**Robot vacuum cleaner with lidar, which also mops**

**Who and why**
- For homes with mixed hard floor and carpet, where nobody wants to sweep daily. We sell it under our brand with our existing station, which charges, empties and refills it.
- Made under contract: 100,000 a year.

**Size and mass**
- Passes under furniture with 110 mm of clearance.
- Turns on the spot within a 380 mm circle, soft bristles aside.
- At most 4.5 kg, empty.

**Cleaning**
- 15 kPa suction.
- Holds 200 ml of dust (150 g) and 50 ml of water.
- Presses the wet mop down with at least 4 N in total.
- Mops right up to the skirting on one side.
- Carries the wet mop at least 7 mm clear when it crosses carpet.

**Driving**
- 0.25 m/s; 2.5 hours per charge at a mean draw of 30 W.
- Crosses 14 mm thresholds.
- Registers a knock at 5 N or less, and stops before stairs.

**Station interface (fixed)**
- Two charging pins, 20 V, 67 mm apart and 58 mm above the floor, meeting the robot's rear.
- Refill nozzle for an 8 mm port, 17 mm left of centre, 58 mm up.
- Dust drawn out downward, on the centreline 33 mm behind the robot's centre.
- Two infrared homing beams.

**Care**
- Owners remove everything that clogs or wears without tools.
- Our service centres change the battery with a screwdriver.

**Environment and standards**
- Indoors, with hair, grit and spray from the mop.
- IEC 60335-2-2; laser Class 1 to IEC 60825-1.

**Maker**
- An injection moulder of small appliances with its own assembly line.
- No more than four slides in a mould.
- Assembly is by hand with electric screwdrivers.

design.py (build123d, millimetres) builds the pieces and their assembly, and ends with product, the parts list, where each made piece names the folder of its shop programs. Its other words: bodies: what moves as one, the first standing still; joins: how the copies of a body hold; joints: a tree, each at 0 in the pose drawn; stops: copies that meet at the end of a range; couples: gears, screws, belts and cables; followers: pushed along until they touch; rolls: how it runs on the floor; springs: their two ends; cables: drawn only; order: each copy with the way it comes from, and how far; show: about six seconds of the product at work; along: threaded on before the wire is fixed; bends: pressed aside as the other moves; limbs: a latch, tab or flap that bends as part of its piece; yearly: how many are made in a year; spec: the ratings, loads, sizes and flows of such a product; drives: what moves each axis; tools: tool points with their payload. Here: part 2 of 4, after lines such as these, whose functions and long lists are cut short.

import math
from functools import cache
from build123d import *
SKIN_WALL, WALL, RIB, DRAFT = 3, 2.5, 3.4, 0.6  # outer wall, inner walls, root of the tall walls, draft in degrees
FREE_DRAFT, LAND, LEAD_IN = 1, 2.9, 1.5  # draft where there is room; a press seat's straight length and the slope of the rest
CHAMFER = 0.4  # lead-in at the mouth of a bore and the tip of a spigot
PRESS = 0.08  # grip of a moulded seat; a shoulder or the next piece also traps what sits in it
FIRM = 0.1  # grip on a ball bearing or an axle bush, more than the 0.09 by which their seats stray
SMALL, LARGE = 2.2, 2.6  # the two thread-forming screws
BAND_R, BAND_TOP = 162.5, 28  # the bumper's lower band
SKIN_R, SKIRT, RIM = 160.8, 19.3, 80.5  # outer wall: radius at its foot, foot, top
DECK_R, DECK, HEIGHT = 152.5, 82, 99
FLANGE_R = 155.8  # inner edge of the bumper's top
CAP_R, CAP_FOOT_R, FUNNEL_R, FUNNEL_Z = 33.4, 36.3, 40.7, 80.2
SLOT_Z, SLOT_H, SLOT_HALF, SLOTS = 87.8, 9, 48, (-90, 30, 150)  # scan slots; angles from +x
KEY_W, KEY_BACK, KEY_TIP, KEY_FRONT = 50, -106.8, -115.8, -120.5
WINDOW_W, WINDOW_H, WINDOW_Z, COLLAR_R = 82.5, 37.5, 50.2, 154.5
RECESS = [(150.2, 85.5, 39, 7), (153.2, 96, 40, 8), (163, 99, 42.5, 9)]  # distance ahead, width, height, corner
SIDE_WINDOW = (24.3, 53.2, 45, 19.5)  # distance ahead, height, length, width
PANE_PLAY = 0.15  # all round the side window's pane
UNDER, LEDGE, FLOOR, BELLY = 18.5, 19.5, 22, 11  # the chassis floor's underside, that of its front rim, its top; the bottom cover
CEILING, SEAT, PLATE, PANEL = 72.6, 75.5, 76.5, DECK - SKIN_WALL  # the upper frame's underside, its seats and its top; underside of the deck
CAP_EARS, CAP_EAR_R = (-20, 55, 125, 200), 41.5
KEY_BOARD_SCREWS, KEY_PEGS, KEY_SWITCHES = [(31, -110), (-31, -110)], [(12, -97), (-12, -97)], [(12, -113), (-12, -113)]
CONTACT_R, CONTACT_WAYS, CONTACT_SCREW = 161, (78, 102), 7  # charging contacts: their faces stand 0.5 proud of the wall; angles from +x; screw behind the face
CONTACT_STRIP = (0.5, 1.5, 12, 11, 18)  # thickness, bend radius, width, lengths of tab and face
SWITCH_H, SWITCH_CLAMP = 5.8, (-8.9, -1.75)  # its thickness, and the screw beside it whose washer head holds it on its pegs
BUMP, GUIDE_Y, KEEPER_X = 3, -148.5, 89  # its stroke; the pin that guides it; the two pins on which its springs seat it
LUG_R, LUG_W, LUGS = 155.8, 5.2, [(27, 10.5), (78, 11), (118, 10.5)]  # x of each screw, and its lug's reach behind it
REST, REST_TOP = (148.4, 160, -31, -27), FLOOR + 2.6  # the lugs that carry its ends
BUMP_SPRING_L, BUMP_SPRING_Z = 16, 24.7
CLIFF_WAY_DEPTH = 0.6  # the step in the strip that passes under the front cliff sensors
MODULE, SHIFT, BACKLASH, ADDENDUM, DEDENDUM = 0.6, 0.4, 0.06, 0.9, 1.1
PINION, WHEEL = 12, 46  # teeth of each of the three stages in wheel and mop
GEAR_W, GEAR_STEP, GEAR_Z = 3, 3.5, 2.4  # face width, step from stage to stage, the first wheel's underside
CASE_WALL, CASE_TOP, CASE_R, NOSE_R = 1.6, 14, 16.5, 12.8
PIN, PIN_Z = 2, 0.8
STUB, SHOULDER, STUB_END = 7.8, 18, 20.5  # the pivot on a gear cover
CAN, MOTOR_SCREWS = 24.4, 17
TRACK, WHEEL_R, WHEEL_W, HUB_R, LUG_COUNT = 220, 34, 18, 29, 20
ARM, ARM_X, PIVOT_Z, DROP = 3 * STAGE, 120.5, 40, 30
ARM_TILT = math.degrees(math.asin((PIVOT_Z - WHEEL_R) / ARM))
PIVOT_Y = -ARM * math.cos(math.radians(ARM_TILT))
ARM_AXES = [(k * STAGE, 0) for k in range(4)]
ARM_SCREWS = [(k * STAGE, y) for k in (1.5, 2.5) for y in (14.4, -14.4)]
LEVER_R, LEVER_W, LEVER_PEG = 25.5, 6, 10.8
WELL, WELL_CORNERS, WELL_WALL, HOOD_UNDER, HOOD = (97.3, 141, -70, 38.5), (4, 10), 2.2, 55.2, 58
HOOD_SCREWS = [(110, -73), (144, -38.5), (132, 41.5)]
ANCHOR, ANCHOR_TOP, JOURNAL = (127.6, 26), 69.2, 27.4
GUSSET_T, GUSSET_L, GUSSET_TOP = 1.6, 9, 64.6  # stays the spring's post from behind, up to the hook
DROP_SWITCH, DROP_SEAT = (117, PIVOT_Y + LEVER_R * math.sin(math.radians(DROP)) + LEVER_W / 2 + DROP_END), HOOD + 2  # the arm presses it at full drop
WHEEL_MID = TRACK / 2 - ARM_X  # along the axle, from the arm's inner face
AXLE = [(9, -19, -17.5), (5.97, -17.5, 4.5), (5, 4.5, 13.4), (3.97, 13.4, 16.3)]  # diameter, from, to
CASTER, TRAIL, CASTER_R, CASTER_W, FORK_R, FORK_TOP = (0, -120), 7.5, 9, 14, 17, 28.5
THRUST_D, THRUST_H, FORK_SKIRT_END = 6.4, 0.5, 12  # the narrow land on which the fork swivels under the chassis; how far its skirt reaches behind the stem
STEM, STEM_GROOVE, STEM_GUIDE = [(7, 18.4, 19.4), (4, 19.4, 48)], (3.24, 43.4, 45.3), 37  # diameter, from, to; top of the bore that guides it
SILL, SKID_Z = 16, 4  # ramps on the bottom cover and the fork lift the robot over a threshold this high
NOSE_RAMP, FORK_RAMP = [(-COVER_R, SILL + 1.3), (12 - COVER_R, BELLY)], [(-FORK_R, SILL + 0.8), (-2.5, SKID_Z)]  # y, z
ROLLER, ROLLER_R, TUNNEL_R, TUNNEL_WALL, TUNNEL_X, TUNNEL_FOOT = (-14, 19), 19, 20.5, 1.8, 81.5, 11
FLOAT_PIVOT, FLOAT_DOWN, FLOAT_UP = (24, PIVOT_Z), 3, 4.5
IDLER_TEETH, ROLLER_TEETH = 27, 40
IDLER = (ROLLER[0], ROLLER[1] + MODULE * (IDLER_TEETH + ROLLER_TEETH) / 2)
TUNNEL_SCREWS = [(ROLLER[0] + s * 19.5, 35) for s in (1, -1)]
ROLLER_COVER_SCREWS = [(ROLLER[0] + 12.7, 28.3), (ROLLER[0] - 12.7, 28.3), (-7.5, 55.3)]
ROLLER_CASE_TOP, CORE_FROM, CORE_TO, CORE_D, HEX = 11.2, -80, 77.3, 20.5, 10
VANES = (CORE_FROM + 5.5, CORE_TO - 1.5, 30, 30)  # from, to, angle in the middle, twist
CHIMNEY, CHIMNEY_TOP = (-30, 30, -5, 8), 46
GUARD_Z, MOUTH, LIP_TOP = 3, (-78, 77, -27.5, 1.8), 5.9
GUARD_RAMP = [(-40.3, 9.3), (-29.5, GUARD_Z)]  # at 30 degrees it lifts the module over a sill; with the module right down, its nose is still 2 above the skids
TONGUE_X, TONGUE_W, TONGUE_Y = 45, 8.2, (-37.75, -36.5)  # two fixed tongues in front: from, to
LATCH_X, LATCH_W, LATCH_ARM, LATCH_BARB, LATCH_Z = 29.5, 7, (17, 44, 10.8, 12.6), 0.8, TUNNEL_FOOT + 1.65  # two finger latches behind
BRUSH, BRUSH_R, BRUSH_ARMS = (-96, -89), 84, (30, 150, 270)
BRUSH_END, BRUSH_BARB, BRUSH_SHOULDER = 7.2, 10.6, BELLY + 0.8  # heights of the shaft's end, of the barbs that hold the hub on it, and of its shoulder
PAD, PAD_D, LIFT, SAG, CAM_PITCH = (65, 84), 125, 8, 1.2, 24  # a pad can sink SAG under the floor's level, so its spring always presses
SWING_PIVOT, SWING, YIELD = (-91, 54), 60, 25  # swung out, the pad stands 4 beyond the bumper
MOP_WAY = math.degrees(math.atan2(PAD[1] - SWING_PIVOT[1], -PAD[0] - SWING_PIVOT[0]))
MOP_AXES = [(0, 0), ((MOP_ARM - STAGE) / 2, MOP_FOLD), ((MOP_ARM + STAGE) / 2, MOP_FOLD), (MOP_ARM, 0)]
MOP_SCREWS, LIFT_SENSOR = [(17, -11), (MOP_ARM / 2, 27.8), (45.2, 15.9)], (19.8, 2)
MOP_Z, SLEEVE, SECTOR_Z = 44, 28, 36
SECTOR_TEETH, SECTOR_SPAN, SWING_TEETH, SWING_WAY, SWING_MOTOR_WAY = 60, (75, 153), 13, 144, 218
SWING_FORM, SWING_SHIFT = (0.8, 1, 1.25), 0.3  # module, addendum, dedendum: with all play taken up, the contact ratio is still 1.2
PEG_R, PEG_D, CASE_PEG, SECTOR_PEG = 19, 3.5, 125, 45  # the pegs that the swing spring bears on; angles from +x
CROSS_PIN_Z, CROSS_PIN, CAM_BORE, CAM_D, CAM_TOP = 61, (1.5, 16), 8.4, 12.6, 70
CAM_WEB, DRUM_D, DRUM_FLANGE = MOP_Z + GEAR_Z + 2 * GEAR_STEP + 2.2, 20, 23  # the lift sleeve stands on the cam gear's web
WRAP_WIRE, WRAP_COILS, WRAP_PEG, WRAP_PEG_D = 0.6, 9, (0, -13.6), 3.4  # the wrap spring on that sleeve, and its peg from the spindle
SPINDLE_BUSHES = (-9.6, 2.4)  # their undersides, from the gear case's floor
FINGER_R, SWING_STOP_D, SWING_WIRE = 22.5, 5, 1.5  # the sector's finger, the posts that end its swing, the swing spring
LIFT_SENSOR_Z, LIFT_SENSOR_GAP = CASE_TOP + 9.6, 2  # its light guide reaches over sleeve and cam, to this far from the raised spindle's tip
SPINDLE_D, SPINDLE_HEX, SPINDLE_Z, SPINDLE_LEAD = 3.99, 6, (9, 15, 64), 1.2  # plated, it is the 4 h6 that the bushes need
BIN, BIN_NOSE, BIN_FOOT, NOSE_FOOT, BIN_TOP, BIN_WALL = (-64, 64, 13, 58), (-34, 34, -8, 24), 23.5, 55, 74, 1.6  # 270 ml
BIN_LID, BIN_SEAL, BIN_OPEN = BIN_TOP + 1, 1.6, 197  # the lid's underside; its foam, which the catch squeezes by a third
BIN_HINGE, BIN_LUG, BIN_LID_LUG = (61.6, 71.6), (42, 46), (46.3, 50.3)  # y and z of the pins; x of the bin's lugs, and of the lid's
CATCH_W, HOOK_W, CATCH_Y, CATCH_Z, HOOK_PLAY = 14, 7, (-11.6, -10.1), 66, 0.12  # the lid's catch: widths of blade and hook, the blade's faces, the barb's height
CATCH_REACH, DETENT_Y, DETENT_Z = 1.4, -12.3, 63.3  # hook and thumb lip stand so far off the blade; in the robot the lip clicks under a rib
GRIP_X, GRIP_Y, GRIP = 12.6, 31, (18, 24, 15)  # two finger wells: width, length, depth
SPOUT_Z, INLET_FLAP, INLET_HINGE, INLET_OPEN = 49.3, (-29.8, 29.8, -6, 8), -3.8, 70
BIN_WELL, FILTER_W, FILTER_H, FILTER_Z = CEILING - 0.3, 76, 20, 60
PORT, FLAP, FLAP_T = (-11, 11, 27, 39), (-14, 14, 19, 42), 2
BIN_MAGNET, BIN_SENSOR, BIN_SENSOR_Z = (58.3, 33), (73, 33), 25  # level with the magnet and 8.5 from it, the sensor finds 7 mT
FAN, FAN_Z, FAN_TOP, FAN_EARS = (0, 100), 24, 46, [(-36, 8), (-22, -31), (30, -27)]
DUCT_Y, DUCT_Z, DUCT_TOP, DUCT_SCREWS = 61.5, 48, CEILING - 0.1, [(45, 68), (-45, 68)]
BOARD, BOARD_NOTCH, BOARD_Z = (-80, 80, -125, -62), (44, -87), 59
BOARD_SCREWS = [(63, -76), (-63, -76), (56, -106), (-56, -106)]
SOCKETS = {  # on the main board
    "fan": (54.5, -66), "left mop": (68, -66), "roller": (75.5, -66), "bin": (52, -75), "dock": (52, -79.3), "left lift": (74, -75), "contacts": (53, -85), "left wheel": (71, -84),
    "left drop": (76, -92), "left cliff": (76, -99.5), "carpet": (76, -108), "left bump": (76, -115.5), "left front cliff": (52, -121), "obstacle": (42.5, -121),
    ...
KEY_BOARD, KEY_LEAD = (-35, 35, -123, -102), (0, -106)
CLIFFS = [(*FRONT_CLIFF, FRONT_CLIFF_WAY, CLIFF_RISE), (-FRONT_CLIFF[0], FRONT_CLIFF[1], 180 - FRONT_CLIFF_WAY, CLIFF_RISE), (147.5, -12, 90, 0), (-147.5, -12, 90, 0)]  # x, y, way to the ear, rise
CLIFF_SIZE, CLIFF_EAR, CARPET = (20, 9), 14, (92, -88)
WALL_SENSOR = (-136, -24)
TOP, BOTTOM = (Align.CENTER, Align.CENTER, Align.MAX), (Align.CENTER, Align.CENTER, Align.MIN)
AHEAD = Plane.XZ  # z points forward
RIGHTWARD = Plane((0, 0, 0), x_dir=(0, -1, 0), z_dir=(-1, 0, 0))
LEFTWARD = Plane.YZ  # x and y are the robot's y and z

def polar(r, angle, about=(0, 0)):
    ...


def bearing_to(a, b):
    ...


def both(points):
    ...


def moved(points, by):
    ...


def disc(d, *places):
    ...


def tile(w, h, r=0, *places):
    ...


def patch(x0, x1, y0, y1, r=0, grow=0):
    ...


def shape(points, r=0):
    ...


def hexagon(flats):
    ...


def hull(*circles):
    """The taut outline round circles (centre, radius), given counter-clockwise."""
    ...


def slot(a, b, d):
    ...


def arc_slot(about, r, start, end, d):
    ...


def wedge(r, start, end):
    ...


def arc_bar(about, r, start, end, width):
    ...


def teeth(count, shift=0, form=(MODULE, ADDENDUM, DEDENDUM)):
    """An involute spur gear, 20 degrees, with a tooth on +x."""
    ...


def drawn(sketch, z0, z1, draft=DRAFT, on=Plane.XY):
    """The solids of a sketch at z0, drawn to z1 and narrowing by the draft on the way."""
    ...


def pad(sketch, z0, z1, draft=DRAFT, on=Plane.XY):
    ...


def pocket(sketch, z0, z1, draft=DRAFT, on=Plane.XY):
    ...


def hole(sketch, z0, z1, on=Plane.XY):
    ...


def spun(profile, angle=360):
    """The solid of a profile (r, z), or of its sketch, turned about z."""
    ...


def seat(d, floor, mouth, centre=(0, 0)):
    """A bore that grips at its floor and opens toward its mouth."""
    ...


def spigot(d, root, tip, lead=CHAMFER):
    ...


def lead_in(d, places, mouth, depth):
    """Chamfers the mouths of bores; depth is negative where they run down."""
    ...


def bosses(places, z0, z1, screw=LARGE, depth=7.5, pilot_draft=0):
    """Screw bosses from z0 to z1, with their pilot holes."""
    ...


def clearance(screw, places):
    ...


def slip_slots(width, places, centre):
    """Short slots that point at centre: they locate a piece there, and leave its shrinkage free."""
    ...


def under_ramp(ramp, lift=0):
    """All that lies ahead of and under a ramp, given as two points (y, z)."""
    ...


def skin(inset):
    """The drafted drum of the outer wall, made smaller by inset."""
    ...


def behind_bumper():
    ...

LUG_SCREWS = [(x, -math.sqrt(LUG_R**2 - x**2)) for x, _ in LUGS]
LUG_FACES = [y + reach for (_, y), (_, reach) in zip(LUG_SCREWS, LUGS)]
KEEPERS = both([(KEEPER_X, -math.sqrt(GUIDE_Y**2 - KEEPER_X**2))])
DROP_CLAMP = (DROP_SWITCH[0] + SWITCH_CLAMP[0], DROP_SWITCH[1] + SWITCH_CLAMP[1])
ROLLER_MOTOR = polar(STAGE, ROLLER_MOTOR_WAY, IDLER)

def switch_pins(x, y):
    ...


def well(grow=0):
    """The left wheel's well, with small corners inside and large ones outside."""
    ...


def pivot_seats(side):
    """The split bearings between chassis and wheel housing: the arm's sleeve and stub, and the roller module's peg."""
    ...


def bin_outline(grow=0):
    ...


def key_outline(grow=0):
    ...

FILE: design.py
def make_keys():
    """Home and power key, each on its own leaf from one spine."""
    leaf = PANEL - 1.2
    with BuildPart() as keys:
        pad(key_outline(), leaf, DECK, 1)
        hole(key_outline(-1.4) - tile(3.8, 40, 0, (0, KEY_TIP)), leaf, DECK - 1.8)
        pocket(tile(1.2, 40, 0, (0, KEY_TIP)), DECK, leaf, 1)  # the gap is wide enough for a blade of steel
        pad(tile(36, 6, 2, (0, KEY_PEGS[0][1])) + tile(5, 9, 0, *((x, KEY_BACK + 3.5) for x, _ in KEY_PEGS)), leaf, PANEL - 0.2, 0)
        pad(tile(36, 6, 2, (0, KEY_PEGS[0][1])), PANEL - 0.2, PANEL, 0)
        pad(disc(2.5, *KEY_SWITCHES), DECK - 1.8, SEAT + 2.8)  # 0.3 over the switches
        hole(disc(2.5, *KEY_PEGS), leaf, PANEL)
    return keys.part


def scan_slot():
    """One slot of the turret, about +x: flared for its slide, with round ends."""
    near, far = CAP_R - 4, CAP_R + 4
    low, high = SLOT_H / 2 - 0.2, SLOT_H / 2 + 0.2
    middle = Rot(0, 0, -SLOT_HALF) * spun([(near, -low), (far, -high), (far, high), (near, low)], 2 * SLOT_HALF)
    section = (Plane.XZ * shape([(near, 0), (far, 0), (far, high), (near, low)])).face()
    ends = [Rot(0, 0, s * SLOT_HALF) * Solid.revolve(section, 180, Axis((0, 0, 0), (-s, 0, 0))) for s in (1, -1)]
    return Pos(0, 0, SLOT_Z) * (middle + ends)


def make_turret_cap():
    foot = SLOT_Z - SLOT_H / 2 - 0.4
    with BuildPart() as cap:
        with BuildSketch(Plane.XZ) as section:
            with BuildLine():
                Polyline((CAP_R + 0.4, foot), (CAP_R, HEIGHT), (0, HEIGHT), (0, HEIGHT - 2), (CAP_R - 1.9, HEIGHT - 2), (CAP_R - 1.6, foot - 0.8),
                         (CAP_FOOT_R - 2, PANEL), (CAP_FOOT_R - 1.9, SEAT), (CAP_FOOT_R + 0.1, SEAT), (CAP_FOOT_R, FUNNEL_Z))
                RadiusArc((CAP_FOOT_R, FUNNEL_Z), (CAP_R + 0.4, foot), 5)
            make_face()
            fillet(section.vertices().group_by(Axis.Y)[-1].sort_by(Axis.X)[-1], 1.2)
        revolve(axis=Axis.Z)
        add([Rot(0, 0, a) * scan_slot() for a in SLOTS], mode=Mode.SUBTRACT)
        ears = [polar(CAP_EAR_R, a) for a in CAP_EARS]
        pad(Sketch() + [slot(polar(CAP_FOOT_R, a), ear, 6.4) for a, ear in zip(CAP_EARS, ears)] - disc(2 * CAP_FOOT_R - 2), SEAT, SEAT + 1.4, 0)
        hole(clearance(SMALL, ears), SEAT, SEAT + 1.4)
    return cap.part


def recess():
    """The bevelled opening round the front window."""
    sections = [(COLLAR_R - 12, *RECESS[0][1:]), *RECESS]
    return Solid.make_loft([(AHEAD.offset(ahead) * tile(w, h, r, (0, WINDOW_Z))).face().outer_wire() for ahead, w, h, r in sections], ruled=True)


def side_outline(grow=0):
    ahead, z, length, width = SIDE_WINDOW
    return slot((ahead - (length - width) / 2, z), (ahead + (length - width) / 2, z), width + 2 * grow)


def make_bumper():
    top_r = SKIN_R - (RIM - SKIRT) * math.tan(math.radians(DRAFT))
    lug_z = FLOOR + 2.3
    with BuildPart() as bumper:
        add(skin(0))
        fillet(bumper.edges().group_by(Axis.Z)[-1], 1.5)
        add(spun([(SKIN_R - 1, SKIRT), (BAND_R, SKIRT), (BAND_R - 0.1, BAND_TOP - 1), (SKIN_R - 1, BAND_TOP + 1)]) & drawn(patch(-200, 200, -200, 0), SKIRT, DECK, 8))
        # screw lugs, which lie on the chassis and bear on springs and switches, and the window's collar
        inside = spun([(0, SKIRT), (SKIN_R - 1.7, SKIRT), (SKIN_R - 1.8, BAND_TOP - 3), (SKIN_R - SKIN_WALL - 0.1, BAND_TOP + 1),
                       (top_r - SKIN_WALL, RIM - 2.4), (FLANGE_R, RIM - 1.7), (FLANGE_R, RIM), (0, RIM)])
        add(inside, mode=Mode.SUBTRACT)
        for (x, y), face in zip(LUG_SCREWS, LUG_FACES):
            plan = Sketch() + [slot((s * x, y - 12), (s * x, face - LUG_W / 2 - 0.1), LUG_W + 0.2) for s in (1, -1)]
            lugs = drawn(tile(LUG_W, 4.4, 0, *both([(x, lug_z)])), 8 - y, -face, on=AHEAD) & skin(1)
            add(lugs if x == LUGS[0][0] else lugs & drawn(plan, FLOOR, BAND_TOP, 0))  # the springs need flat ends, the others are round
        add(drawn(patch(*REST, 1) + patch(*REST, 1).mirror(Plane.YZ), REST_TOP, FLOOR + 0.05) & skin(1))
        add(drawn(Sketch() + [slot((x, y), (x * 1.012, y * 1.012), 4.8) for x, y in both(LUG_SCREWS)], lug_z - 1.5, SKIRT))
        pad(disc(3.2, *both([(LUGS[0][0], BUMP_SPRING_Z)])), -LUG_FACES[0], -LUG_FACES[0] - 3, on=AHEAD)
        hole(disc(0.8 * SMALL, *both(LUG_SCREWS)), SKIRT, SKIRT + 6)
        add((drawn(tile(96, 44.8, 10, (0, WINDOW_Z)), BAND_R, 140, on=AHEAD) & skin(1)) - drawn(disc(2 * COLLAR_R), SKIRT, RIM, 0))
        add(recess(), mode=Mode.SUBTRACT)
        hole(side_outline(), 140, BAND_R, RIGHTWARD)
        add(behind_bumper(), mode=Mode.SUBTRACT)
    return bumper.part


def cliff_ways():
    """The strip's top is sunk where a knock takes it under the front cliff sensors"""
    return drawn(tile(CLIFF_SIZE[0] + 5, CLIFF_SIZE[1] + 2 * BUMP + 1, 2, *[Pos(x, y) * Rot(0, 0, a) for x, y, a, _ in CLIFFS[:2]]), SKIRT, SKIRT - CLIFF_WAY_DEPTH, 3)


def make_bumper_strip():
    """Hooks under the chassis; its pins run in the chassis's slots, and it is cut back under the front cliff sensors"""
    pins = [(0, GUIDE_Y), *KEEPERS]
    middle, *outer = LUG_SCREWS
    screw_seats = lambda width: disc(width, *both([middle])) + slip_slots(width, both(outer), (0, middle[1]))
    with BuildPart() as strip:
        pad(arc_slot((0, 0), LUG_R - 2.2, -165, -15, 11) + disc(8, *pins), SKIRT, SKIRT - WALL, 3)
        hole(tile(CLIFF_SIZE[0] + 4, CLIFF_SIZE[1] + BUMP, 4, *[Pos(x, y) * Rot(0, 0, a) for x, y, a, _ in CLIFFS[:2]]), SKIRT - WALL, SKIRT)
        add(cliff_ways(), mode=Mode.SUBTRACT)
        pad(disc(4, *pins), SKIRT, FLOOR + 0.5, 0)
        chamfer(strip.edges().group_by(Axis.Z)[-1], CHAMFER)
        hole(screw_seats(SMALL + 0.3), SKIRT - WALL, SKIRT)
        hole(screw_seats(4.6), SKIRT - WALL, SKIRT - 1.4)
    return strip.part


def drum(r):
    """A cylinder about the robot's axis, as a window's own frame sees it."""
    return Solid.make_cylinder(r, 140, Plane((0, -20, 0), x_dir=(0, 0, -1), z_dir=(0, 1, 0)))


def make_front_window():
    pane = lambda grow: tile(WINDOW_W + 2 * grow, WINDOW_H + 2 * grow, 6.5 + grow, (0, WINDOW_Z))
    front = COLLAR_R + 4.3
    with BuildPart() as window:
        add(drawn(pane(0), 144, BAND_R, 1) & drum(front))
        add(drawn(pane(3), 142, BAND_R, 0) & drum(COLLAR_R))  # flange
        add(drawn(pane(-2), BAND_R, 144, 1) - drum(front - 0.6), mode=Mode.SUBTRACT)
        add(drawn(pane(-1.8), 142, BAND_R, 1) & drum(front - 2.3), mode=Mode.SUBTRACT)
        add(drum(COLLAR_R - 1.5), mode=Mode.SUBTRACT)
    return window.part


def make_side_window():
    turned = RIGHTWARD.location.inverse()
    with BuildPart() as window:
        add(drawn(side_outline(-PANE_PLAY), 140, BAND_R, 0) & (turned * skin(0)))
        add(drawn(side_outline(2.5), 140, BAND_R, 0) & (turned * skin(SKIN_WALL + 0.03)))  # flange
        add(turned * skin(SKIN_WALL + 1.1), mode=Mode.SUBTRACT)
    return window.part


def make_contact():
    """Charging contact: an angle of spring strip"""
    thick, bend, width, tab, face = CONTACT_STRIP
    with BuildPart() as contact:
        outer = patch(-tab, 0, -face, 0) - patch(-bend - thick, 0, -bend - thick, 0) + disc(2 * (bend + thick), (-bend - thick, -bend - thick))
        inner = patch(-tab - 1, -thick, -face - 1, -thick) - patch(-bend - thick, 0, -bend - thick, 0) + disc(2 * bend, (-bend - thick, -bend - thick))
        pad(outer - inner, -width / 2, width / 2, 0, LEFTWARD)
        hole(clearance(SMALL, [(0, -CONTACT_SCREW)]), -thick, 0)
    return contact.part


def board_outline():
    x0, x1, y0, y1 = BOARD
    notch, depth = BOARD_NOTCH
    return [(x0, y0), (x1, y0), (x1, y1), (notch, y1), (notch, depth), (-notch, depth), (-notch, y1), (x0, y1)]


def socket_way(name):
    """Sockets lie across the board, but those along its sides lie lengthways."""
    x, y = SOCKETS[name]
    return 90 if abs(x) > 75 and y < -88 else 0


def make_main_board():
    with BuildPart() as board:
        pad(shape(board_outline(), 2), 0, 1.6, 0)
        hole(clearance(LARGE, BOARD_SCREWS), 0, 1.6)
    return board.part


def make_key_board():
    with BuildPart() as board:
        pad(patch(*KEY_BOARD, 2), 0, 1, 0)
        hole(clearance(SMALL, KEY_BOARD_SCREWS), 0, 1)
    return board.part


# Gears and gear cases of wheel arms and mop units


def d_section(d, play=0):
    """A motor's shaft with its flat of 0.5."""
    return disc(d + play) & patch(-d, d, -d, (d + play) / 2 - 0.5)


@cache
def make_pinion(shaft=2):
    with BuildPart() as pinion:
        pad(teeth(PINION, SHIFT), 0, GEAR_W + 1, 0)
        hole(d_section(shaft, 0.05), 0, GEAR_W + 1)
    return pinion.part


def make_roller_pinion():
    return make_pinion(2.3)


def make_second_gear():
    """Its pinion bears the whole torque, so it is sintered; the oil in its pores serves the pin."""
    with BuildPart() as gear:
        pad(teeth(WHEEL, -SHIFT), 0, GEAR_W, 0)
        pad(teeth(PINION, SHIFT), GEAR_W, GEAR_STEP + GEAR_W + 1, 0)
        hole(disc(PIN + 0.15), 0, GEAR_STEP + GEAR_W + 1)
    return gear.part


def make_first_gear():
    """The same teeth in acetal, on a web, for quiet running."""
    with BuildPart() as gear:
        add(make_second_gear())
        hole(disc(23) - disc(10), GEAR_W - 1.2, GEAR_W)
    return gear.part


def make_axle_gear():
    with BuildPart() as gear:
        pad(teeth(WHEEL, -SHIFT), 0, GEAR_W + 1, 0)
        hole(disc(AXLE[2][0] - 0.06), 0, GEAR_W + 1)
    return gear.part


def case_outline(axes, inset=0):
    motor, first, second, out = axes
    rounds = [(motor, NOSE_R), (out, CASE_R), (second, CASE_R), (first, CASE_R)] if first[1] else [(motor, NOSE_R), (first, CASE_R), (out, CASE_R), (first, CASE_R)]
    return hull(*((at, r - inset) for at, r in rounds))


def motor_screws(axes, apart=MOTOR_SCREWS):
    return [polar(apart / 2, bearing_to(axes[0], axes[1]) + s * 90, axes[0]) for s in (1, -1)]


def gear_case(axes, screws, sleeve):
    """Floor, wall, pin seats and motor seat of a three-stage gear case."""
    pad(case_outline(axes) + disc(sleeve), 0, CASE_WALL, 0)
    pad(case_outline(axes), CASE_WALL, CASE_TOP, FREE_DRAFT)
    pocket(case_outline(axes, CASE_WALL + 0.1), CASE_TOP, CASE_WALL, FREE_DRAFT)
    pad(disc(4.5, *screws), CASE_WALL, CASE_TOP)
    hole(disc(0.8 * SMALL, *screws), CASE_TOP, CASE_TOP - 8)
    for k in (0, 1):
        pad(disc(5.2, axes[k + 1]), CASE_WALL, GEAR_Z + k * GEAR_STEP - 0.1)
    hole(disc(PIN - 0.02, *axes[1:3]), PIN_Z, CASE_TOP)
    for k in (0, 1):
        lead_in(PIN, [axes[k + 1]], GEAR_Z + k * GEAR_STEP - 0.1, -0.3)
    hole(disc(6.5) + disc(2.2, *motor_screws(axes)), 0, CASE_WALL)


def gear_cover(axes, screws):
    """Plate, locating lip, pin seats and pivot stub of a gear case's cover."""
    top, ends = CASE_TOP + CASE_WALL, [GEAR_Z + (k + 1) * GEAR_STEP + GEAR_W + 1.15 for k in (0, 1)]
    pad(case_outline(axes, 0.1) + disc(4.8, *screws), CASE_TOP, top, 0)
    pad(case_outline(axes, CASE_WALL + 0.25) - case_outline(axes, CASE_WALL + 1.45) - disc(40, axes[3]) - disc(4.8, *screws), CASE_TOP, CASE_TOP - 2, 0)
    for axis, end in zip(axes[1:3], ends):
        pad(disc(5.2, axis), CASE_TOP, end)
        hole(disc(PIN + 0.04, axis), 0, top - 0.7)  # each pin is carried at both ends
        lead_in(PIN + 0.04, [axis], end, CHAMFER)
    hole(clearance(SMALL, screws), CASE_TOP, top)
    pad(disc(STUB + 2.4), top, SHOULDER)
    spigot(STUB, SHOULDER, STUB_END)
    pocket(disc(STUB - 2.6), CASE_TOP, STUB_END - 1.3)


# Wheel modules


@cache
def make_left_arm():
    axle, tip = ARM_AXES[3], polar(LEVER_R, 90 + ARM_TILT)
    shoulder, end = WELL[0] + WELL_WALL + 0.4 - ARM_X, WELL[0] - 0.5 - ARM_X
    with BuildPart() as arm:
        gear_case(ARM_AXES, ARM_SCREWS, JOURNAL + 1.8)
        pad(disc(JOURNAL + 1.8), 0, shoulder)
        pad(disc(JOURNAL), shoulder, end)
        pocket(disc(CAN + 0.8), end, 0, 0.75)
        pad(disc(13.6, axle), 0, -3)
        pad(disc(13.6, axle), CASE_WALL, 4)
        pad(arc_bar(axle, 5.2, -100, 100, 2), 4, GEAR_Z + 2 * GEAR_STEP - 0.1)  # thrust face of the axle gear
        seat(10 - FIRM, 3, -3, axle)
        hole(disc(7, axle), 3, 4)
        pad(slot(polar(NOSE_R + 2, 90 + ARM_TILT), tip, LEVER_W), 0, 3.5)  # the spring's lever
        bosses([tip], 3.5, LEVER_PEG, SMALL, 7.2)
    return arm.part


def make_right_arm():
    with BuildPart() as arm:
        add(make_left_arm())
        mirror(about=Plane.XZ, mode=Mode.REPLACE)
    return arm.part


def make_arm_cover():
    with BuildPart() as cover:
        gear_cover(ARM_AXES, ARM_SCREWS)
        pad(disc(11.4, ARM_AXES[3]), CASE_TOP + CASE_WALL, AXLE[3][2] + 1.5)
        seat(7 - PRESS, AXLE[3][2] + 0.3, CASE_TOP, ARM_AXES[3])  # blind: it stops the bush and keeps dust out
    return cover.part


def stepped(steps):
    for d, z0, z1 in steps:
        with Locations((0, 0, z0)):
            Cylinder(d / 2, z1 - z0, align=BOTTOM)


def make_axle():
    """Knurled under hub and gear."""
    with BuildPart() as axle:
        stepped(AXLE)
        chamfer([edge for d, _, z in AXLE[1:] for edge in axle.edges().filter_by(GeomType.CIRCLE) if abs(edge.radius - d / 2) + abs(edge.arc_center.Z - z) < 0.01], 0.3)
    return axle.part


@cache
def make_hub():
    inner, outer, web = WHEEL_MID - WHEEL_W / 2, WHEEL_MID + WHEEL_W / 2, -3.2
    ribs = tile(2.4, 3, 0, *(Rot(0, 0, a) * Pos(HUB_R, 0) for a in range(0, 360, 30)))  # they key the tyre
    with BuildPart() as hub:
        for side in (inner, outer):
            pad(disc(2 * HUB_R), WHEEL_MID, side, FREE_DRAFT)
            pad(ribs, WHEEL_MID, (WHEEL_MID + 2 * side) / 3, FREE_DRAFT)
        pocket(disc(2 * (HUB_R - 2.8)), outer, web, FREE_DRAFT)
        pocket(disc(2 * (HUB_R - 2.8)), inner, web - WALL, FREE_DRAFT)
        pad(disc(11.5), web - WALL, AXLE[0][2])
        add([drawn(Rot(0, 0, a) * tile(2 * HUB_R - 3, 2), web - WALL, inner + 2) for a in (20, 65, 110, 155)])
        hole(disc(AXLE[1][0]), web, AXLE[0][2])  # moulded over the axle
    return hub.part


def make_tyre():
    pitch = 360 / LUG_COUNT
    groove = shape([(WHEEL_R - 1.9, -1.3), (WHEEL_R + 0.5, -2.3), (WHEEL_R + 0.5, 2.3), (WHEEL_R - 1.9, 1.3)])
    tread = disc(2 * WHEEL_R) - [Rot(0, 0, k * pitch) * groove for k in range(LUG_COUNT)]
    with BuildPart() as tyre:
        pad(tread, WHEEL_MID, WHEEL_MID + WHEEL_W / 2, 0)
        pad(Rot(0, 0, pitch / 2) * tread, WHEEL_MID, WHEEL_MID - WHEEL_W / 2, 0)
        hole(disc(2 * HUB_R - 2), WHEEL_MID - WHEEL_W, 0)
        add(make_hub(), mode=Mode.SUBTRACT)
    return tyre.part

@cache
def make_left_wheel_housing():
    x0, x1, y0, y1 = WELL
    reach = HOOD - PIVOT_Z
    slot_end = PIVOT_Y + reach * math.tan(math.radians(DROP)) + LEVER_W / 2 / math.cos(math.radians(DROP))
    dome = lambda r, a, b: drawn(disc(2 * r, (0, WHEEL_R)), x0 - 1, x1, 0, LEFTWARD) & drawn(patch(a, b, -40, 40), HOOD_UNDER, CEILING)
    with BuildPart() as housing:
        pad(well(), HOOD_UNDER, PIVOT_Z)
        pad(well() + disc(8, *HOOD_SCREWS), HOOD_UNDER, HOOD, 0)
        add(dome(WHEEL_R + 3.8, x0 + 0.3, ARM_X + 2))
        pocket(well(-WELL_WALL), PIVOT_Z, HOOD_UNDER)
        add(dome(WHEEL_R + 1.8, x0 + WELL_WALL + 0.3, ARM_X), mode=Mode.SUBTRACT)
        pivot_seats(1)
        hole(patch(ARM_X - 0.6, ARM_X + LEVER_PEG + 0.8, PIVOT_Y - LEVER_W / 2, slot_end) + clearance(LARGE, HOOD_SCREWS), HOOD_UNDER, HOOD)  # the slot ends the arm's travel
        pad(tile(3, 3, 0, *((DROP_SWITCH[0] + dx, DROP_SWITCH[1] - 0.3) for dx in (-3.25, 3.25))), HOOD, DROP_SEAT, 0)
        pad(switch_pins(*DROP_SWITCH), DROP_SEAT, DROP_SEAT + 5, 0)
        bosses([DROP_CLAMP], HOOD, DROP_SEAT + SWITCH_H, SMALL)
        slope = shape(moved([(0, HOOD), (GUSSET_L, HOOD), (GUSSET_L, HOOD + 1), (GUSSET_L / 3, GUSSET_TOP), (0, GUSSET_TOP)], (ANCHOR[1], 0)))
        add(drawn(tile(GUSSET_T, 3 * GUSSET_L, 0, ANCHOR), HOOD, GUSSET_TOP) & drawn(slope, x0, x1, 0, LEFTWARD))
        bosses([ANCHOR], HOOD, ANCHOR_TOP, SMALL, 10, DRAFT)
    return housing.part


def make_right_wheel_housing():
    with BuildPart() as housing:
        add(make_left_wheel_housing())
        mirror(about=Plane.YZ, mode=Mode.REPLACE)
        bosses([WALL_SENSOR], HOOD, HOOD + 6.5, SMALL, 6)
    return housing.part


# Caster


def make_caster_fork():
    """The roller's pin snaps in from below, past a finger in each cheek, and comes out with about 20 N."""
    roof, cheeks = 2 * CASTER_R + 1.5, CASTER_W / 2 + 4
    mouth = shape([(-1.15, -0.8), (-1.15, -1.5), (-2, -5.1), (1.9, -5.1), (1.42, 0), (0, 0)])
    slits = shape([(-1.15, 0), (0, 0), (-0.07, 6.5), (-1.08, 6.5)]) + shape([(-4.6, -5.1), (-3.15, -5.1), (-3.27, 6.5), (-4.48, 6.5)])
    with BuildPart() as fork:
        pad(disc(2 * FORK_R), roof + WALL, BELLY, 3)
        pocket(disc(2 * FORK_R - 5), BELLY, roof)
        pocket(patch(-FORK_R, FORK_R, FORK_SKIRT_END, 2 * FORK_R), BELLY, roof)  # the skirt is open behind the roller
        pad(tile(2.8, 26, 0, *both([(CASTER_W / 2 + 1.6, 0)])), roof, SKID_Z)
        add([under_ramp(FORK_RAMP), under_ramp([(14, BELLY), (TRAIL + 4, SKID_Z)]) & drawn(disc(4 * FORK_R), 0, BELLY, 0)], mode=Mode.SUBTRACT)
        pad(disc(9), roof + WALL, FORK_TOP - THRUST_H)
        pad(disc(THRUST_D), FORK_TOP - THRUST_H, FORK_TOP)
        pocket(disc(STEM[1][0] + 0.3), roof, FORK_TOP)
        hole(Pos(TRAIL, CASTER_R) * (disc(3 - PRESS) + mouth + slits), -cheeks, cheeks, LEFTWARD)
    return fork.part


def make_caster_roller():
    half = CASTER_W / 2
    with BuildPart() as roller:
        with BuildSketch(Plane.XZ):
            with BuildLine():
                ThreePointArc((CASTER_R - 1.5, -half), (CASTER_R, 0), (CASTER_R - 1.5, half))
                Polyline((CASTER_R - 1.5, half), (0, half), (0, -half), (CASTER_R - 1.5, -half))
            make_face()
        revolve(axis=Axis.Z)
        for s in (1, -1):
            add(drawn(disc(12.4), s * half, s * 1, 2) - drawn(disc(6.8), s * 1, s * half), mode=Mode.SUBTRACT)
            pocket(disc(3.3), s * half, 0)
    return roller.part


def make_caster_stem():
    with BuildPart() as stem:
        stepped(STEM)
        chamfer(stem.edges().group_by(Axis.Z)[-1], 0.6)
        hole(disc(5) - disc(STEM_GROOVE[0]), *STEM_GROOVE[1:])
    return stem.part


# Roller module


def arch(r, lean):
    """The tunnel's section: a half circle on walls that open downward by lean."""
    y, z = ROLLER
    return (disc(2 * r, ROLLER) & patch(y - r, y + r, z, z + r)) + shape([(y - r - lean, TUNNEL_FOOT), (y + r + lean, TUNNEL_FOOT), (y + r, z), (y - r, z)])


def make_roller_housing():
    y, outer = ROLLER[0], TUNNEL_R + TUNNEL_WALL
    with BuildPart() as housing:
        pad(arch(outer, 0.1), -TUNNEL_X, TUNNEL_X, 0, LEFTWARD)
        pad(patch(-75, 75, y - outer - 1.3, y + outer + 1.3), TUNNEL_FOOT, TUNNEL_FOOT + 1.6, 0)  # ledge for the guard's tongues
        pad(tile(1.6, 2.6, 0, *both([(TONGUE_X + dx, y - outer) for dx in (-5, 5)])), TUNNEL_FOOT + 1.6, TUNNEL_FOOT + 4, 0)  # ribs that hold them endways
        pad(tile(LATCH_W + 6.4, 6, 1, *both([(LATCH_X, LATCH_ARM[3] - 0.9)])), TUNNEL_FOOT, TUNNEL_FOOT + 1.6, 0)  # keepers for its latches
        hole(tile(LATCH_W + 1, 2.9, 0, *both([(LATCH_X, LATCH_ARM[3] - 1.35)])), TUNNEL_FOOT, TUNNEL_FOOT + 1.6)
        for at in TUNNEL_SCREWS:
            for s in (1, -1):
                pad(hull((at, 2.3), ((at[0] - math.copysign(0.4, at[0] - y), 22), 3)), s * TUNNEL_X, s * (TUNNEL_X - 7), 0, LEFTWARD)
        pad(patch(*CHIMNEY, 4, 0.25), ROLLER[1] + 2, CHIMNEY_TOP)
        pad(tile(2, 2.6, 0, *((x, CHIMNEY[2]) for x in (-20, 0, 20))), ROLLER[1] + TUNNEL_R - 2, CHIMNEY_TOP - 3)  # the bellows stands on these ribs
        hole(arch(TUNNEL_R, 0.1), -TUNNEL_X, TUNNEL_X, LEFTWARD)
        pocket(patch(*CHIMNEY, 4, -1.6), ROLLER[1], CHIMNEY_TOP)
        for s in (1, -1):
            hole(disc(0.8 * SMALL, *TUNNEL_SCREWS), s * TUNNEL_X, s * (TUNNEL_X - 5.5), LEFTWARD)
    return housing.part


def foot(y, angle):
    """The centre of a round foot at y that meets the chassis floor when the module has turned by angle."""
    dy, a = y - FLOAT_PIVOT[0], math.radians(angle)
    return (y, FLOAT_PIVOT[1] + (FLOOR + 2.5 - FLOAT_PIVOT[1] - dy * math.sin(a)) / math.cos(a))


def end_plate(side):
    """The plate that closes the tunnel, with its pivot peg and the two feet that end the float; the peg points to side along z."""
    front, tail = foot(-41.5, FLOAT_DOWN), foot(35.5, -FLOAT_UP)
    outline = arch(TUNNEL_R + TUNNEL_WALL, 0.1) + disc(30.4, ROLLER) + hull(((-2, 31), 7), (FLOAT_PIVOT, 5.5), ((-2, 37), 6))
    outline += [hull((FLOAT_PIVOT, 5), (tail, 2.5)), hull(((-31, 33), 6), (front, 2.5))]
    pad(outline, 0, side * 2, 0)
    pad(disc(7.6, FLOAT_PIVOT), side * 2, side * (WELL[0] - TUNNEL_X - 0.4))
    pad(disc(5, FLOAT_PIVOT), side * 2, side * (WELL[0] + WELL_WALL - TUNNEL_X))
    pocket(disc(3.6, FLOAT_PIVOT), 0, side * 13.5)
    hole(clearance(SMALL, TUNNEL_SCREWS), 0, side * 2)


def roller_case_outline(inset=0):
    return hull((ROLLER, 15.2 - inset), (IDLER, CASE_R - inset)) + hull((IDLER, CASE_R - inset), (ROLLER_MOTOR, NOSE_R - inset))


def make_roller_gear_case():
    with BuildPart() as case:
        pad(roller_case_outline(), 0, ROLLER_CASE_TOP, FREE_DRAFT)
        pocket(roller_case_outline(CASE_WALL), ROLLER_CASE_TOP, 2, FREE_DRAFT)
        end_plate(1)
        bosses(ROLLER_COVER_SCREWS, 0, ROLLER_CASE_TOP, SMALL, pilot_draft=DRAFT)
        pad(disc(25, ROLLER), 0, -3.6)
        pad(disc(24, ROLLER) + disc(5.2, IDLER), 2, 2.4, 0)
        seat(21 - FIRM, 1.4, -3.6, ROLLER)
        hole(disc(18.5, ROLLER), 1.4, 2.4)
        hole(disc(PIN - 0.02, IDLER), 0.6, 2.4)
        hole(disc(10.1, ROLLER_MOTOR) + disc(2.8, *motor_screws([ROLLER_MOTOR, IDLER], 16)), 0, 2)
        hole(slot(*motor_screws([ROLLER_MOTOR, IDLER], 16), 5.4), 1.5, 2)
    return case.part


def make_roller_gear_cover():
    top = ROLLER_CASE_TOP + CASE_WALL
    with BuildPart() as cover:
        pad(roller_case_outline(0.1) + disc(4.8, *ROLLER_COVER_SCREWS), ROLLER_CASE_TOP, top, 0)
        pad(disc(5.2, IDLER), ROLLER_CASE_TOP, ROLLER_CASE_TOP - 0.85)
        pad(disc(5.2, IDLER), top, top + 1)
        hole(clearance(SMALL, ROLLER_COVER_SCREWS) + disc(PIN + 0.04, IDLER), 0, top)  # the pin's hole is blind
        lead_in(PIN + 0.04, [IDLER], ROLLER_CASE_TOP - 0.85, CHAMFER)
    return cover.part


def make_roller_end_plate():
    y, z = ROLLER
    with BuildPart() as plate:
        end_plate(-1)
        hole(slot(ROLLER, (y, z - 20), 22.3), 0, -2)
    return plate.part


def make_roller_idler():
    with BuildPart() as gear:
        pad(teeth(WHEEL, -SHIFT), 4.7, 4.7 + GEAR_W, 0)
        pad(teeth(IDLER_TEETH), 0, 4.7, 0)
        add(drawn(disc(11.5), 0, 5.5) - drawn(disc(5.6), 5.5, 0), mode=Mode.SUBTRACT)
        hole(disc(PIN + 0.15), 0, 4.7 + GEAR_W)
    return gear.part


def make_roller_gear():
    """Its hub turns in the 6801 bearing and ends in the hexagon that drives the roller."""
    with BuildPart() as gear:
        pad(teeth(ROLLER_TEETH), 2.8, 6.8, 0)
        pad(disc(14), 2.8, 1.4)
        spigot(12 + FIRM, 1.4, -3.6, 0.2)
        pad(hexagon(HEX), -3.6, -10.4, 1)
        hole(disc(18.5), 5, 6.8)
        pocket(disc(7.4), 6.8, -8.6, 1)
    return gear.part


@cache
def make_roller_core():
    with BuildPart() as core:
        pad(disc(CORE_D), CORE_FROM, CORE_TO, 0.52)
        pocket(disc(15.6), CORE_FROM, CORE_TO - 9, 0.52)
        seat(16 - FIRM, CORE_FROM + 5, CORE_FROM)  # 688 bearing
        pocket(hexagon(HEX + 0.3), CORE_TO, CORE_TO - 7, 1)
        lead_in(HEX + 0.3, [(0, 0)], CORE_TO, -1.2)
    return core.part


def chevron(section):
    """The two halves of a section that twists from the roller's middle to either end."""
    start, end, turn, twist = VANES
    middle = (start + end) / 2
    section = Pos(0, 0, middle) * section.rotate(Axis.Z, turn)
    return [Solid.extrude_linear_with_rotation(section, (0, 0, middle), (0, 0, tip - middle), math.copysign(twist, tip - middle)) for tip in (start, end)]


def make_roller_vanes():
    """Four soft vanes in a chevron that sweeps dirt toward the middle."""
    blade = shape([(9.9, -1.1), (ROLLER_R - 0.02, -0.7), (ROLLER_R - 0.02, 0.7), (9.9, 1.1)]).face()
    with BuildPart() as vanes:
        pad(disc(CORE_D + 3), *VANES[:2], 0.52)
        for a in range(0, 360, 90):
            add(chevron(blade.rotate(Axis.Z, a)))
        add(drawn(disc(CORE_D), CORE_FROM, CORE_TO, 0.52), mode=Mode.SUBTRACT)
    return vanes.part


def make_roller_cap():
    """Slides in the end plate's slot; its stub carries the 688 bearing and its rim keeps hair out."""
    back = -TUNNEL_X - 4.5
    with BuildPart() as cap:
        pad(disc(22) + patch(-11, 11, -11, 0, 1), back, CORE_FROM - 0.6)
        pad(disc(10), CORE_FROM - 0.6, CORE_FROM, 0)
        spigot(8 + FIRM, CORE_FROM, CORE_FROM + 5)
        pocket(disc(18), back, CORE_FROM - 2.4)
        pocket(disc(4.6), CORE_FROM - 2.4, CORE_FROM + 3.4)
    return cap.part


def tongue_windows():
    """The room under each tongue, through which the mould forms it."""
    return drawn(tile(TONGUE_W, TONGUE_Y[1] - TONGUE_Y[0] + 0.24, 0, *both([(TONGUE_X, sum(TONGUE_Y) / 2)])), GUARD_Z, LATCH_Z)


def make_roller_guard():
    """Two fingers push its latches forward, with 3 N each; it then swings down and off its tongues."""
    y, outer, top = ROLLER[0], TUNNEL_R + TUNNEL_WALL + 0.1, GUARD_Z + 1.6
    back, (nose, nose_z), (heel, _) = -TUNNEL_X - 4.7, *GUARD_RAMP
    (root, tip), (free, fixed, front, rear) = TONGUE_Y, LATCH_ARM
    sole = shape([*GUARD_RAMP, (y + outer, GUARD_Z), (y + outer, top), (heel + 0.4, top), (nose, nose_z + 1.85)])
    tongue = shape([(nose + 0.4, nose_z), (root, nose_z), (root, LATCH_Z), (tip, LATCH_Z), (tip, LATCH_Z + 0.6), (tip - 1, LATCH_Z + 1.7), (nose + 0.5, LATCH_Z + 1.7)])
    barb = shape([(front + 0.1, TUNNEL_FOOT - 0.5), (rear - 0.1, TUNNEL_FOOT - 0.5), (rear - 0.1, LATCH_Z), (rear + LATCH_BARB, LATCH_Z), (rear + LATCH_BARB, LATCH_Z + 0.5),
                  (rear - 0.4, LATCH_Z + 2.3), (front + 0.15, LATCH_Z + 2.3)])
    arm = patch(free, fixed + 2, front, rear) + patch(fixed, fixed + 2, y + outer - 1, rear) + tile(1.2, 2, 0, *((free + dx, rear) for dx in (1.2, 3.8, 6.4)))
    latch = drawn(arm, GUARD_Z, TUNNEL_FOOT - 0.2)
    with BuildPart() as guard:
        pad(sole, back - 2, TUNNEL_X - 0.3, 0, LEFTWARD)
        add(drawn(tile(2 * TUNNEL_X - 0.6, TUNNEL_WALL, 0, (0, y + outer - 0.9), (0, y - outer + 0.9)), top, TUNNEL_FOOT) - under_ramp(GUARD_RAMP, 0.9))
        pad(patch(back - 2, back, y - 10, y + 10), top, ROLLER[1] - 2)  # holds the roller's cap endways
        pad(patch(back, back + 2.2, y - 10, y + 10), top, ROLLER[1] - 11.05)  # and from below
        pad(patch(MOUTH[0] + 2, MOUTH[1] - 2, MOUTH[3], MOUTH[3] + 1.6), top, LIP_TOP, 0)  # backs the lip
        hole(patch(*MOUTH, 2), GUARD_Z, top)
        add([latch, latch.mirror(Plane.YZ)])
        pad(tile(1.8, 2.8, 0, *both([(fixed + 1, y + outer + 2.7)])), TUNNEL_FOOT - 0.2, LATCH_Z, 3)  # behind the housing's ledge, they keep it on its tongues
        for s in (1, -1):
            pad(barb, s * LATCH_X - LATCH_W / 2, s * LATCH_X + LATCH_W / 2, 0, LEFTWARD)
        add(drawn(tongue, -TUNNEL_X, TUNNEL_X, 0, LEFTWARD) & drawn(tile(TONGUE_W, 70, 0, *both([(TONGUE_X, y)])), GUARD_Z, LATCH_Z + 3))
        add(tongue_windows(), mode=Mode.SUBTRACT)
    return guard.part


def make_guard_lip():
    """Shuts the mouth behind the roller, which throws the dirt up against it."""
    with BuildPart() as lip:
        pad(patch(MOUTH[0] + 2, MOUTH[1] - 2, 0.2, LIP_TOP, 0.5), 0, 1, 0)
    return lip.part


def make_bellows():
    """Stretched over the housing's chimney and round the bin's spout, so suction draws both necks onto their seats; only its fold, 4.4 high, is free."""
    folds = [(CHIMNEY_TOP - 3, -0.2), (CHIMNEY_TOP, -0.2), (CHIMNEY_TOP + 2.2, 1.8), (SPOUT_Z + 1.1, -0.45), (SPOUT_Z + 3.1, -0.45), (SPOUT_Z + 4.3, 0.7)]
    tube = lambda wall: Solid.make_loft([(Pos(0, 0, z) * patch(*CHIMNEY, 4, out + wall)).face().outer_wire() for z, out in folds], ruled=True)
    with BuildPart() as bellows:
        add(tube(1.2))
        add(tube(0), mode=Mode.SUBTRACT)
    return bellows.part


# Side brush


def brush_barbs(play=0):
    """The hub's two barbs, seen from the front; with play, the shaft's notches."""
    barb = [(2.2 - play, BRUSH_BARB - 0.15), (2.7, BRUSH_BARB - 0.65 - play), (2.7, BRUSH_BARB + 0.85 + 2 * play), (2.2 - play, BRUSH_BARB + 0.15 + play)]
    return shape(barb) + shape([(-x, z) for x, z in barb])


def make_brush_hub():
    """Two fingers snap into the shaft's notches; the brush comes off with about 12 N."""
    top, tip = BELLY - 0.8, BRUSH_BARB + 1
    with BuildPart() as hub:
        pad(disc(19) + [Rot(0, 0, a) * patch(0, 16, -3.4, 3.4, 2) for a in BRUSH_ARMS], 4.8, top, 2)
        hole(Sketch() + [Rot(0, 0, a) * patch(9.5, 17, -1.8, 1.8) for a in BRUSH_ARMS], 7, top)
        add(drawn(disc(15), top, 6.8) - drawn(disc(10.4), 6.8, top), mode=Mode.SUBTRACT)
        hole(tile(4.05, 4.1, 0, *both([(3.375, 0)])), 6, top)  # room for the fingers to bend
        pad(tile(1.6, 2.7, 0, *both([(2.85, 0)])), 6, tip)
        hole(tile(5.1, 5.1), BRUSH_END, tip)
        hole(tile(1.2, 2.8, 0, *both([(1.95, 0)])), 4.8, BRUSH_END)  # through these the mould forms the barbs
        pad(brush_barbs(), -1.25, 1.25, 0, AHEAD)
    return hub.part


def make_tuft():
    """A bundle of bristles in its ferrule, fanning out toward the floor."""
    sections = [(15, 8.2, 3.4, 1.8), (BRUSH_R, 0.9, 7, 1.4)]  # radius, height, width, thickness
    with BuildPart() as tuft:
        pad(patch(9.5, 17, -1.8, 1.8), 7, 9.4, 0)
        loft([LEFTWARD.offset(r) * tile(w, t, 0, (0, z)) for r, z, w, t in sections], ruled=True)
        hole(Sketch() + [shape([(62, 0.78 * y), (BRUSH_R + 1, y - 0.3), (BRUSH_R + 1, y + 0.3)]) for y in (-1.25, 1.25)], 0, BELLY)  # the bristles part toward their tips
    return tuft.part


# Mop units


def make_mop_case():
    spindle, second = MOP_AXES[3], MOP_AXES[2]
    rest, (lower, upper) = GEAR_Z + 2 * GEAR_STEP, SPINDLE_BUSHES
    with BuildPart() as case:
        gear_case(MOP_AXES, MOP_SCREWS, SLEEVE)
        pad(disc(SLEEVE), 0, FLOOR - MOP_Z)
        pocket(disc(CAN + 0.8), FLOOR - MOP_Z, 0, 0.75)
        for way in (10 - MOP_WAY - SWING / 2, -80):  # notches for the motor's leads
            pocket(Rot(0, 0, way) * patch(10, 16, -3, 3), FLOOR - MOP_Z, FLOOR - MOP_Z + 7)
        pad(disc(11.6, spindle), 0, -10)
        pad(disc(11.4, spindle), CASE_WALL, upper + 3)
        pad(arc_bar(spindle, 4.75, bearing_to(spindle, second) + 80, bearing_to(spindle, second) + 280, 1.5), upper + 3, rest)  # carries the cam gear
        seat(7 - PRESS, lower + 3, -10, spindle)  # two bushes, 12 apart, take a knock on the pad
        seat(7 - PRESS, upper, upper + 3, spindle)
        pocket(disc(5.7, spindle), lower + 3, upper)
        pad(disc(PEG_D, polar(PEG_R, CASE_PEG - MOP_WAY)), 0, SECTOR_Z + 0.3 - MOP_Z)
    return case.part


def make_mop_cover():
    with BuildPart() as cover:
        gear_cover(MOP_AXES, MOP_SCREWS)
        hole(disc(DRUM_D + 0.4, MOP_AXES[3]), CASE_TOP, CASE_TOP + CASE_WALL)
        pad(disc(WRAP_PEG_D, *moved([WRAP_PEG], MOP_AXES[3])), CASE_TOP + CASE_WALL, CASE_TOP + CASE_WALL + WRAP_WIRE * (WRAP_COILS + 1), 0)
        bosses([LIFT_SENSOR], CASE_TOP + CASE_WALL, LIFT_SENSOR_Z, SMALL, 6.5)
    return cover.part


@cache
def make_right_cam_gear():
    """Turned forward, its upright faces drive the spindle's cross pin; turned back, its two ramps lift the pin."""
    z0 = MOP_Z + GEAR_Z + 2 * GEAR_STEP
    z1, margin, turn = z0 + GEAR_W + 1, math.degrees(math.asin(1.5 / CAM_BORE)), 360 * LIFT / CAM_PITCH
    back = margin + 360 * SAG / CAM_PITCH  # from the pin to the upright face
    start, span = CROSS_PIN_Z - 1.03 - (back + 5) * CAM_PITCH / 360, back + turn + margin + 10
    with BuildPart() as gear:
        pad(teeth(WHEEL, -SHIFT), z0, z1, 0)
        hole(disc(DRUM_FLANGE + 0.4), CAM_WEB, z1)
        pad(disc(CAM_D), CAM_WEB, CAM_TOP)
        pocket(disc(CAM_BORE), CAM_TOP, z1)
        hole(disc(SPINDLE_D + 0.15), z0, z1)
        # the helical ramp: a radial section, as high as the cam, swept along the helix
        helix = Edge.make_helix(CAM_PITCH, span * CAM_PITCH / 360, CAM_D / 2, (0, 0, start))
        section = (Plane.XZ * patch(3, 7.5, start, start + 14)).face()
        ramp = Rot(0, 0, -back - 5) * Solid.sweep(section, helix, is_frenet=True)
        notch = ramp & drawn(wedge(9, -back, turn + margin), z1, CAM_TOP + 1, 0)
        add([notch, Rot(0, 0, 180) * notch], mode=Mode.SUBTRACT)
    return gear.part


def make_left_cam_gear():
    with BuildPart() as gear:
        add(make_right_cam_gear())
        mirror(about=Plane.XZ, mode=Mode.REPLACE)
    return gear.part


def make_lift_sleeve():
    """The one-way clutch holds this sleeve, not the spindle. The cross pin slides up its two grooves, which take an eighth of the cam's push."""
    d, length = CROSS_PIN
    with BuildPart() as sleeve:
        pad(disc(DRUM_FLANGE), 0, MOP_Z + CASE_TOP - CAM_WEB - 0.2, 0)
        pad(disc(DRUM_D), 0, CAM_TOP - CAM_WEB, 0)
        hole(disc(CAM_D + 0.2) + tile(length + 0.3, d + 0.15, 0.3), 0, CAM_TOP - CAM_WEB)
    return sleeve.part


def make_spindle():
    foot, shoulder, top = SPINDLE_Z
    corner = SPINDLE_HEX / math.sqrt(3)
    with BuildPart() as spindle:
        pad(hexagon(SPINDLE_HEX), foot, shoulder, 0)
        add(spun([(corner - SPINDLE_LEAD, foot), (corner + 1, foot), (corner + 1, foot + SPINDLE_LEAD + 1)]), mode=Mode.SUBTRACT)
        pad(disc(SPINDLE_D), shoulder, top, 0)
        chamfer(spindle.edges().group_by(Axis.Z)[-1], 0.3)
        hole(disc(CROSS_PIN[0], (0, CROSS_PIN_Z)), -3, 3, LEFTWARD)
    return spindle.part


def make_pad_holder():
    """Water drips into the ring round the hub and through its slots onto the cloth."""
    foot, shoulder, _ = SPINDLE_Z
    r = PAD_D / 2 - 1.5
    with BuildPart() as holder:
        add(spun([(0, 4), (r, 4), (r, 6), (r - 0.5, 8), (r - 2.2, 8), (r - 2.7, 7.1), (32, 7.1), (31.5, 8), (30, 8), (29, 6), (23, 6), (22, 8), (20.5, 8), (20, 7.1), (0, 7.1)]))
        pad(disc(11.6), 7.1, shoulder - 0.1)
        pad(Sketch() + [Rot(0, 0, a) * tile(42, 1.5) for a in (0, 60, 120)], 7.1, 8, 0)
        hole(Sketch() + [arc_slot((0, 0), 26, a + 7, a + 38, 3) for a in range(0, 360, 45)], 4, 6.5)
        pocket(hexagon(SPINDLE_HEX + 0.25), shoulder, foot)
        lead_in(SPINDLE_HEX + 0.25, [(0, 0)], shoulder - 0.1, -1.7)  # with the spindle's cone, it finds a pad that is offered 2.5 aside
        hole(disc(6.03), foot - 2, foot)
    return holder.part


def make_pad():
    with BuildPart() as cloth:
        Cylinder(PAD_D / 2, 4, align=BOTTOM)
    return cloth.part


def make_swing_sector():
    """Its slot lets the mop unit yield against the spring; its finger and its flank meet the chassis's posts."""
    with BuildPart() as sector:
        pad((teeth(SECTOR_TEETH, -SWING_SHIFT, SWING_FORM) & wedge(30, *SECTOR_SPAN)) + hull(((0, 0), SLEEVE / 2 + 2.8), (polar(PEG_R, SECTOR_PEG), 3)), 0, GEAR_W, 0)
        pad(slot(polar(PEG_R, SECTOR_PEG), polar(FINGER_R, SECTOR_PEG), SWING_STOP_D), 0, GEAR_W, 0)
        hole(disc(SLEEVE + 0.1) + arc_slot((0, 0), PEG_R, CASE_PEG - YIELD, CASE_PEG, PEG_D), 0, GEAR_W)
        pad(disc(PEG_D, polar(PEG_R, SECTOR_PEG)), GEAR_W, MOP_Z - SECTOR_Z - 0.3)  # it reaches the mop case, and keeps the sector down
    return sector.part


def make_swing_pinion():
    with BuildPart() as pinion:
        pad(teeth(SWING_TEETH, SWING_SHIFT, SWING_FORM), 0, GEAR_W + 1, 0)
        hole(d_section(3, 0.05), 0, GEAR_W + 1)
    return pinion.part


# Bin, ducts and tank


def filter_window(grow=0):
    return tile(FILTER_W + 2 * grow, FILTER_H + 2 * grow, 2 + grow, (0, FILTER_Z))


def make_bin():
    wall, edge = BIN_NOSE[2] + 0.5, CATCH_Y[1] + 0.6
    with BuildPart() as box:
        pad(patch(*BIN, 10), BIN_TOP, BIN_FOOT)
        pad(patch(*BIN_NOSE, 5), BIN_TOP, NOSE_FOOT)
        pocket(patch(*BIN, 10, -BIN_WALL), BIN_TOP, BIN_FOOT + BIN_WALL)
        pocket(patch(*BIN_NOSE, 5, -BIN_WALL), BIN_TOP, NOSE_FOOT + BIN_WALL)
        pad(patch(*CHIMNEY, 4), NOSE_FOOT, SPOUT_Z, 2)
        pocket(patch(*CHIMNEY, 4, -1.6), NOSE_FOOT + BIN_WALL, SPOUT_Z)
        pad(tile(BIN_LUG[1] - BIN_LUG[0], 7, 0, *both([(sum(BIN_LUG) / 2, BIN_HINGE[0] - 1.1)])), BIN_TOP, BIN_HINGE[1] - 2.4)
        hole(disc(PIN - 0.03, BIN_HINGE), -BIN[1], BIN[1], LEFTWARD)
        pad(shape([(wall, CATCH_Z), (edge, CATCH_Z), (edge, CATCH_Z + 0.6), (wall, CATCH_Z + 3)]), -HOOK_W / 2, HOOK_W / 2, 0, LEFTWARD)  # the catch hooks 0.8 under it
        hole(patch(*PORT), BIN_FOOT, BIN_FOOT + BIN_WALL)
        pad(disc(8.6, BIN_MAGNET), BIN_FOOT + BIN_WALL, BIN_FOOT + BIN_WALL + 2)
        hole(disc(6.05, BIN_MAGNET), BIN_FOOT + BIN_WALL, BIN_FOOT + BIN_WALL + 2)
        hole(filter_window(), -BIN[3] + 4, -BIN[3] - 1, AHEAD)
    return box.part


def hook_window():
    """The room over the catch's hook, through which the mould forms it."""
    return drawn(patch(-HOOK_W / 2, HOOK_W / 2, CATCH_Y[1] - 0.1, CATCH_Y[1] + CATCH_REACH), CATCH_Z - HOOK_PLAY, BIN_LID + BIN_WALL, -DRAFT)


def make_bin_lid():
    """Hinged at the back; a thumb pulls its catch forward. Two finger wells leave the handle between them."""
    (outer, inner), (y, z), (width, length, depth), top = CATCH_Y, BIN_HINGE, GRIP, BIN_LID + BIN_WALL
    wells, lugs = both([(GRIP_X, GRIP_Y)]), tile(BIN_LID_LUG[1] - BIN_LID_LUG[0], 7, 0, *both([(sum(BIN_LID_LUG) / 2, y - 1.2)]))
    blade = shape([(inner, BIN_LID), (inner - 0.15, DETENT_Z - 3.8), (outer, DETENT_Z - 3.8), (outer - CATCH_REACH, DETENT_Z - 1.7), (outer - CATCH_REACH, DETENT_Z - 1.2),
                   (outer, DETENT_Z + 0.8), (outer, BIN_LID)])
    hook = shape([(outer + 0.5, CATCH_Z - HOOK_PLAY), (inner + CATCH_REACH, CATCH_Z - HOOK_PLAY), (inner + CATCH_REACH, CATCH_Z - 0.7), (outer + 0.5, CATCH_Z - 5)])
    with BuildPart() as lid:
        pad(bin_outline() + lugs + patch(-CATCH_W / 2, CATCH_W / 2, outer, 0), BIN_LID, top, 0)
        add(drawn(disc(4.6, BIN_HINGE) + shape([(y - 2.3, z), (y + 2.3, z), (y + 2.3, BIN_LID), (y - 2.34, BIN_LID)]), -BIN[1], BIN[1], 0, LEFTWARD) & drawn(lugs, BIN_LID, z - 3))
        hole(disc(PIN + 0.2, BIN_HINGE), -BIN[1], BIN[1], LEFTWARD)
        add(drawn(blade, -CATCH_W, CATCH_W, 0, LEFTWARD) & drawn(tile(CATCH_W, 40), BIN_LID, NOSE_FOOT))
        pad(hook, -HOOK_W / 2, HOOK_W / 2, 0, LEFTWARD)
        add(hook_window(), mode=Mode.SUBTRACT)
        pad(tile(width + 2 * BIN_WALL, length + 2 * BIN_WALL, 4 + BIN_WALL, *wells), BIN_LID, BIN_LID - depth, FREE_DRAFT)
        pocket(tile(width, length, 4, *wells), top, top - depth, FREE_DRAFT)
    return lid.part


def make_bin_seal():
    with BuildPart() as seal:
        pad(bin_outline() - bin_outline(-3), 0, BIN_SEAL, 0)
    return seal.part


def make_inlet_flap():
    """The suction lifts it; at rest it lies on the inlet and keeps the dirt in."""
    with BuildPart() as flap:
        pad(patch(*INLET_FLAP, 1), 0, 0.5, 0)
    return flap.part


def make_bin_flap():
    """The robot's suction pulls it shut, the station's pulls it open."""
    with BuildPart() as flap:
        pad(patch(*FLAP, 3), 0, FLAP_T, 0)
    return flap.part


def duct_outline(inset=0, front=DUCT_Y):
    half = FILTER_W / 2 + 3
    return hull(((half - 5, DUCT_Y + 6), 5 - inset), (FAN, 20 - inset), ((5 - half, DUCT_Y + 6), 5 - inset)) + patch(inset - half, half - inset, front, DUCT_Y + 6)


def make_duct_floor():
    with BuildPart() as floor:
        pad(duct_outline() + [slot(at, (at[0] * 0.8, at[1]), 8) for at in DUCT_SCREWS], DUCT_Z, DUCT_Z + 2, 0)
        pad(duct_outline(2.3, DUCT_Y + 1), DUCT_Z + 2, DUCT_Z + 3)  # tongue that locates the hood
        hole(duct_outline(3.6, DUCT_Y - 1), DUCT_Z + 2, DUCT_Z + 3)
        hole(disc(26, FAN) + clearance(LARGE, DUCT_SCREWS), DUCT_Z, DUCT_Z + 2)
    return floor.part


def make_duct_hood():
    with BuildPart() as hood:
        pad(duct_outline(), DUCT_TOP - 2, DUCT_Z + 2)
        pad(duct_outline(), DUCT_TOP - 2, DUCT_TOP, 0)
        pocket(duct_outline(2.1, DUCT_Y - 3), DUCT_Z + 2, DUCT_TOP - 2)
    return hood.part


def make_filter_seal():
    with BuildPart() as seal:
        pad(filter_window(2.5) - filter_window(-1.4), 0, 3.8, 0)
    return seal.part


def make_fan_seal():
    with BuildPart() as seal:
        pad(disc(38) - disc(26), 0, 3, 0)
    return seal.part
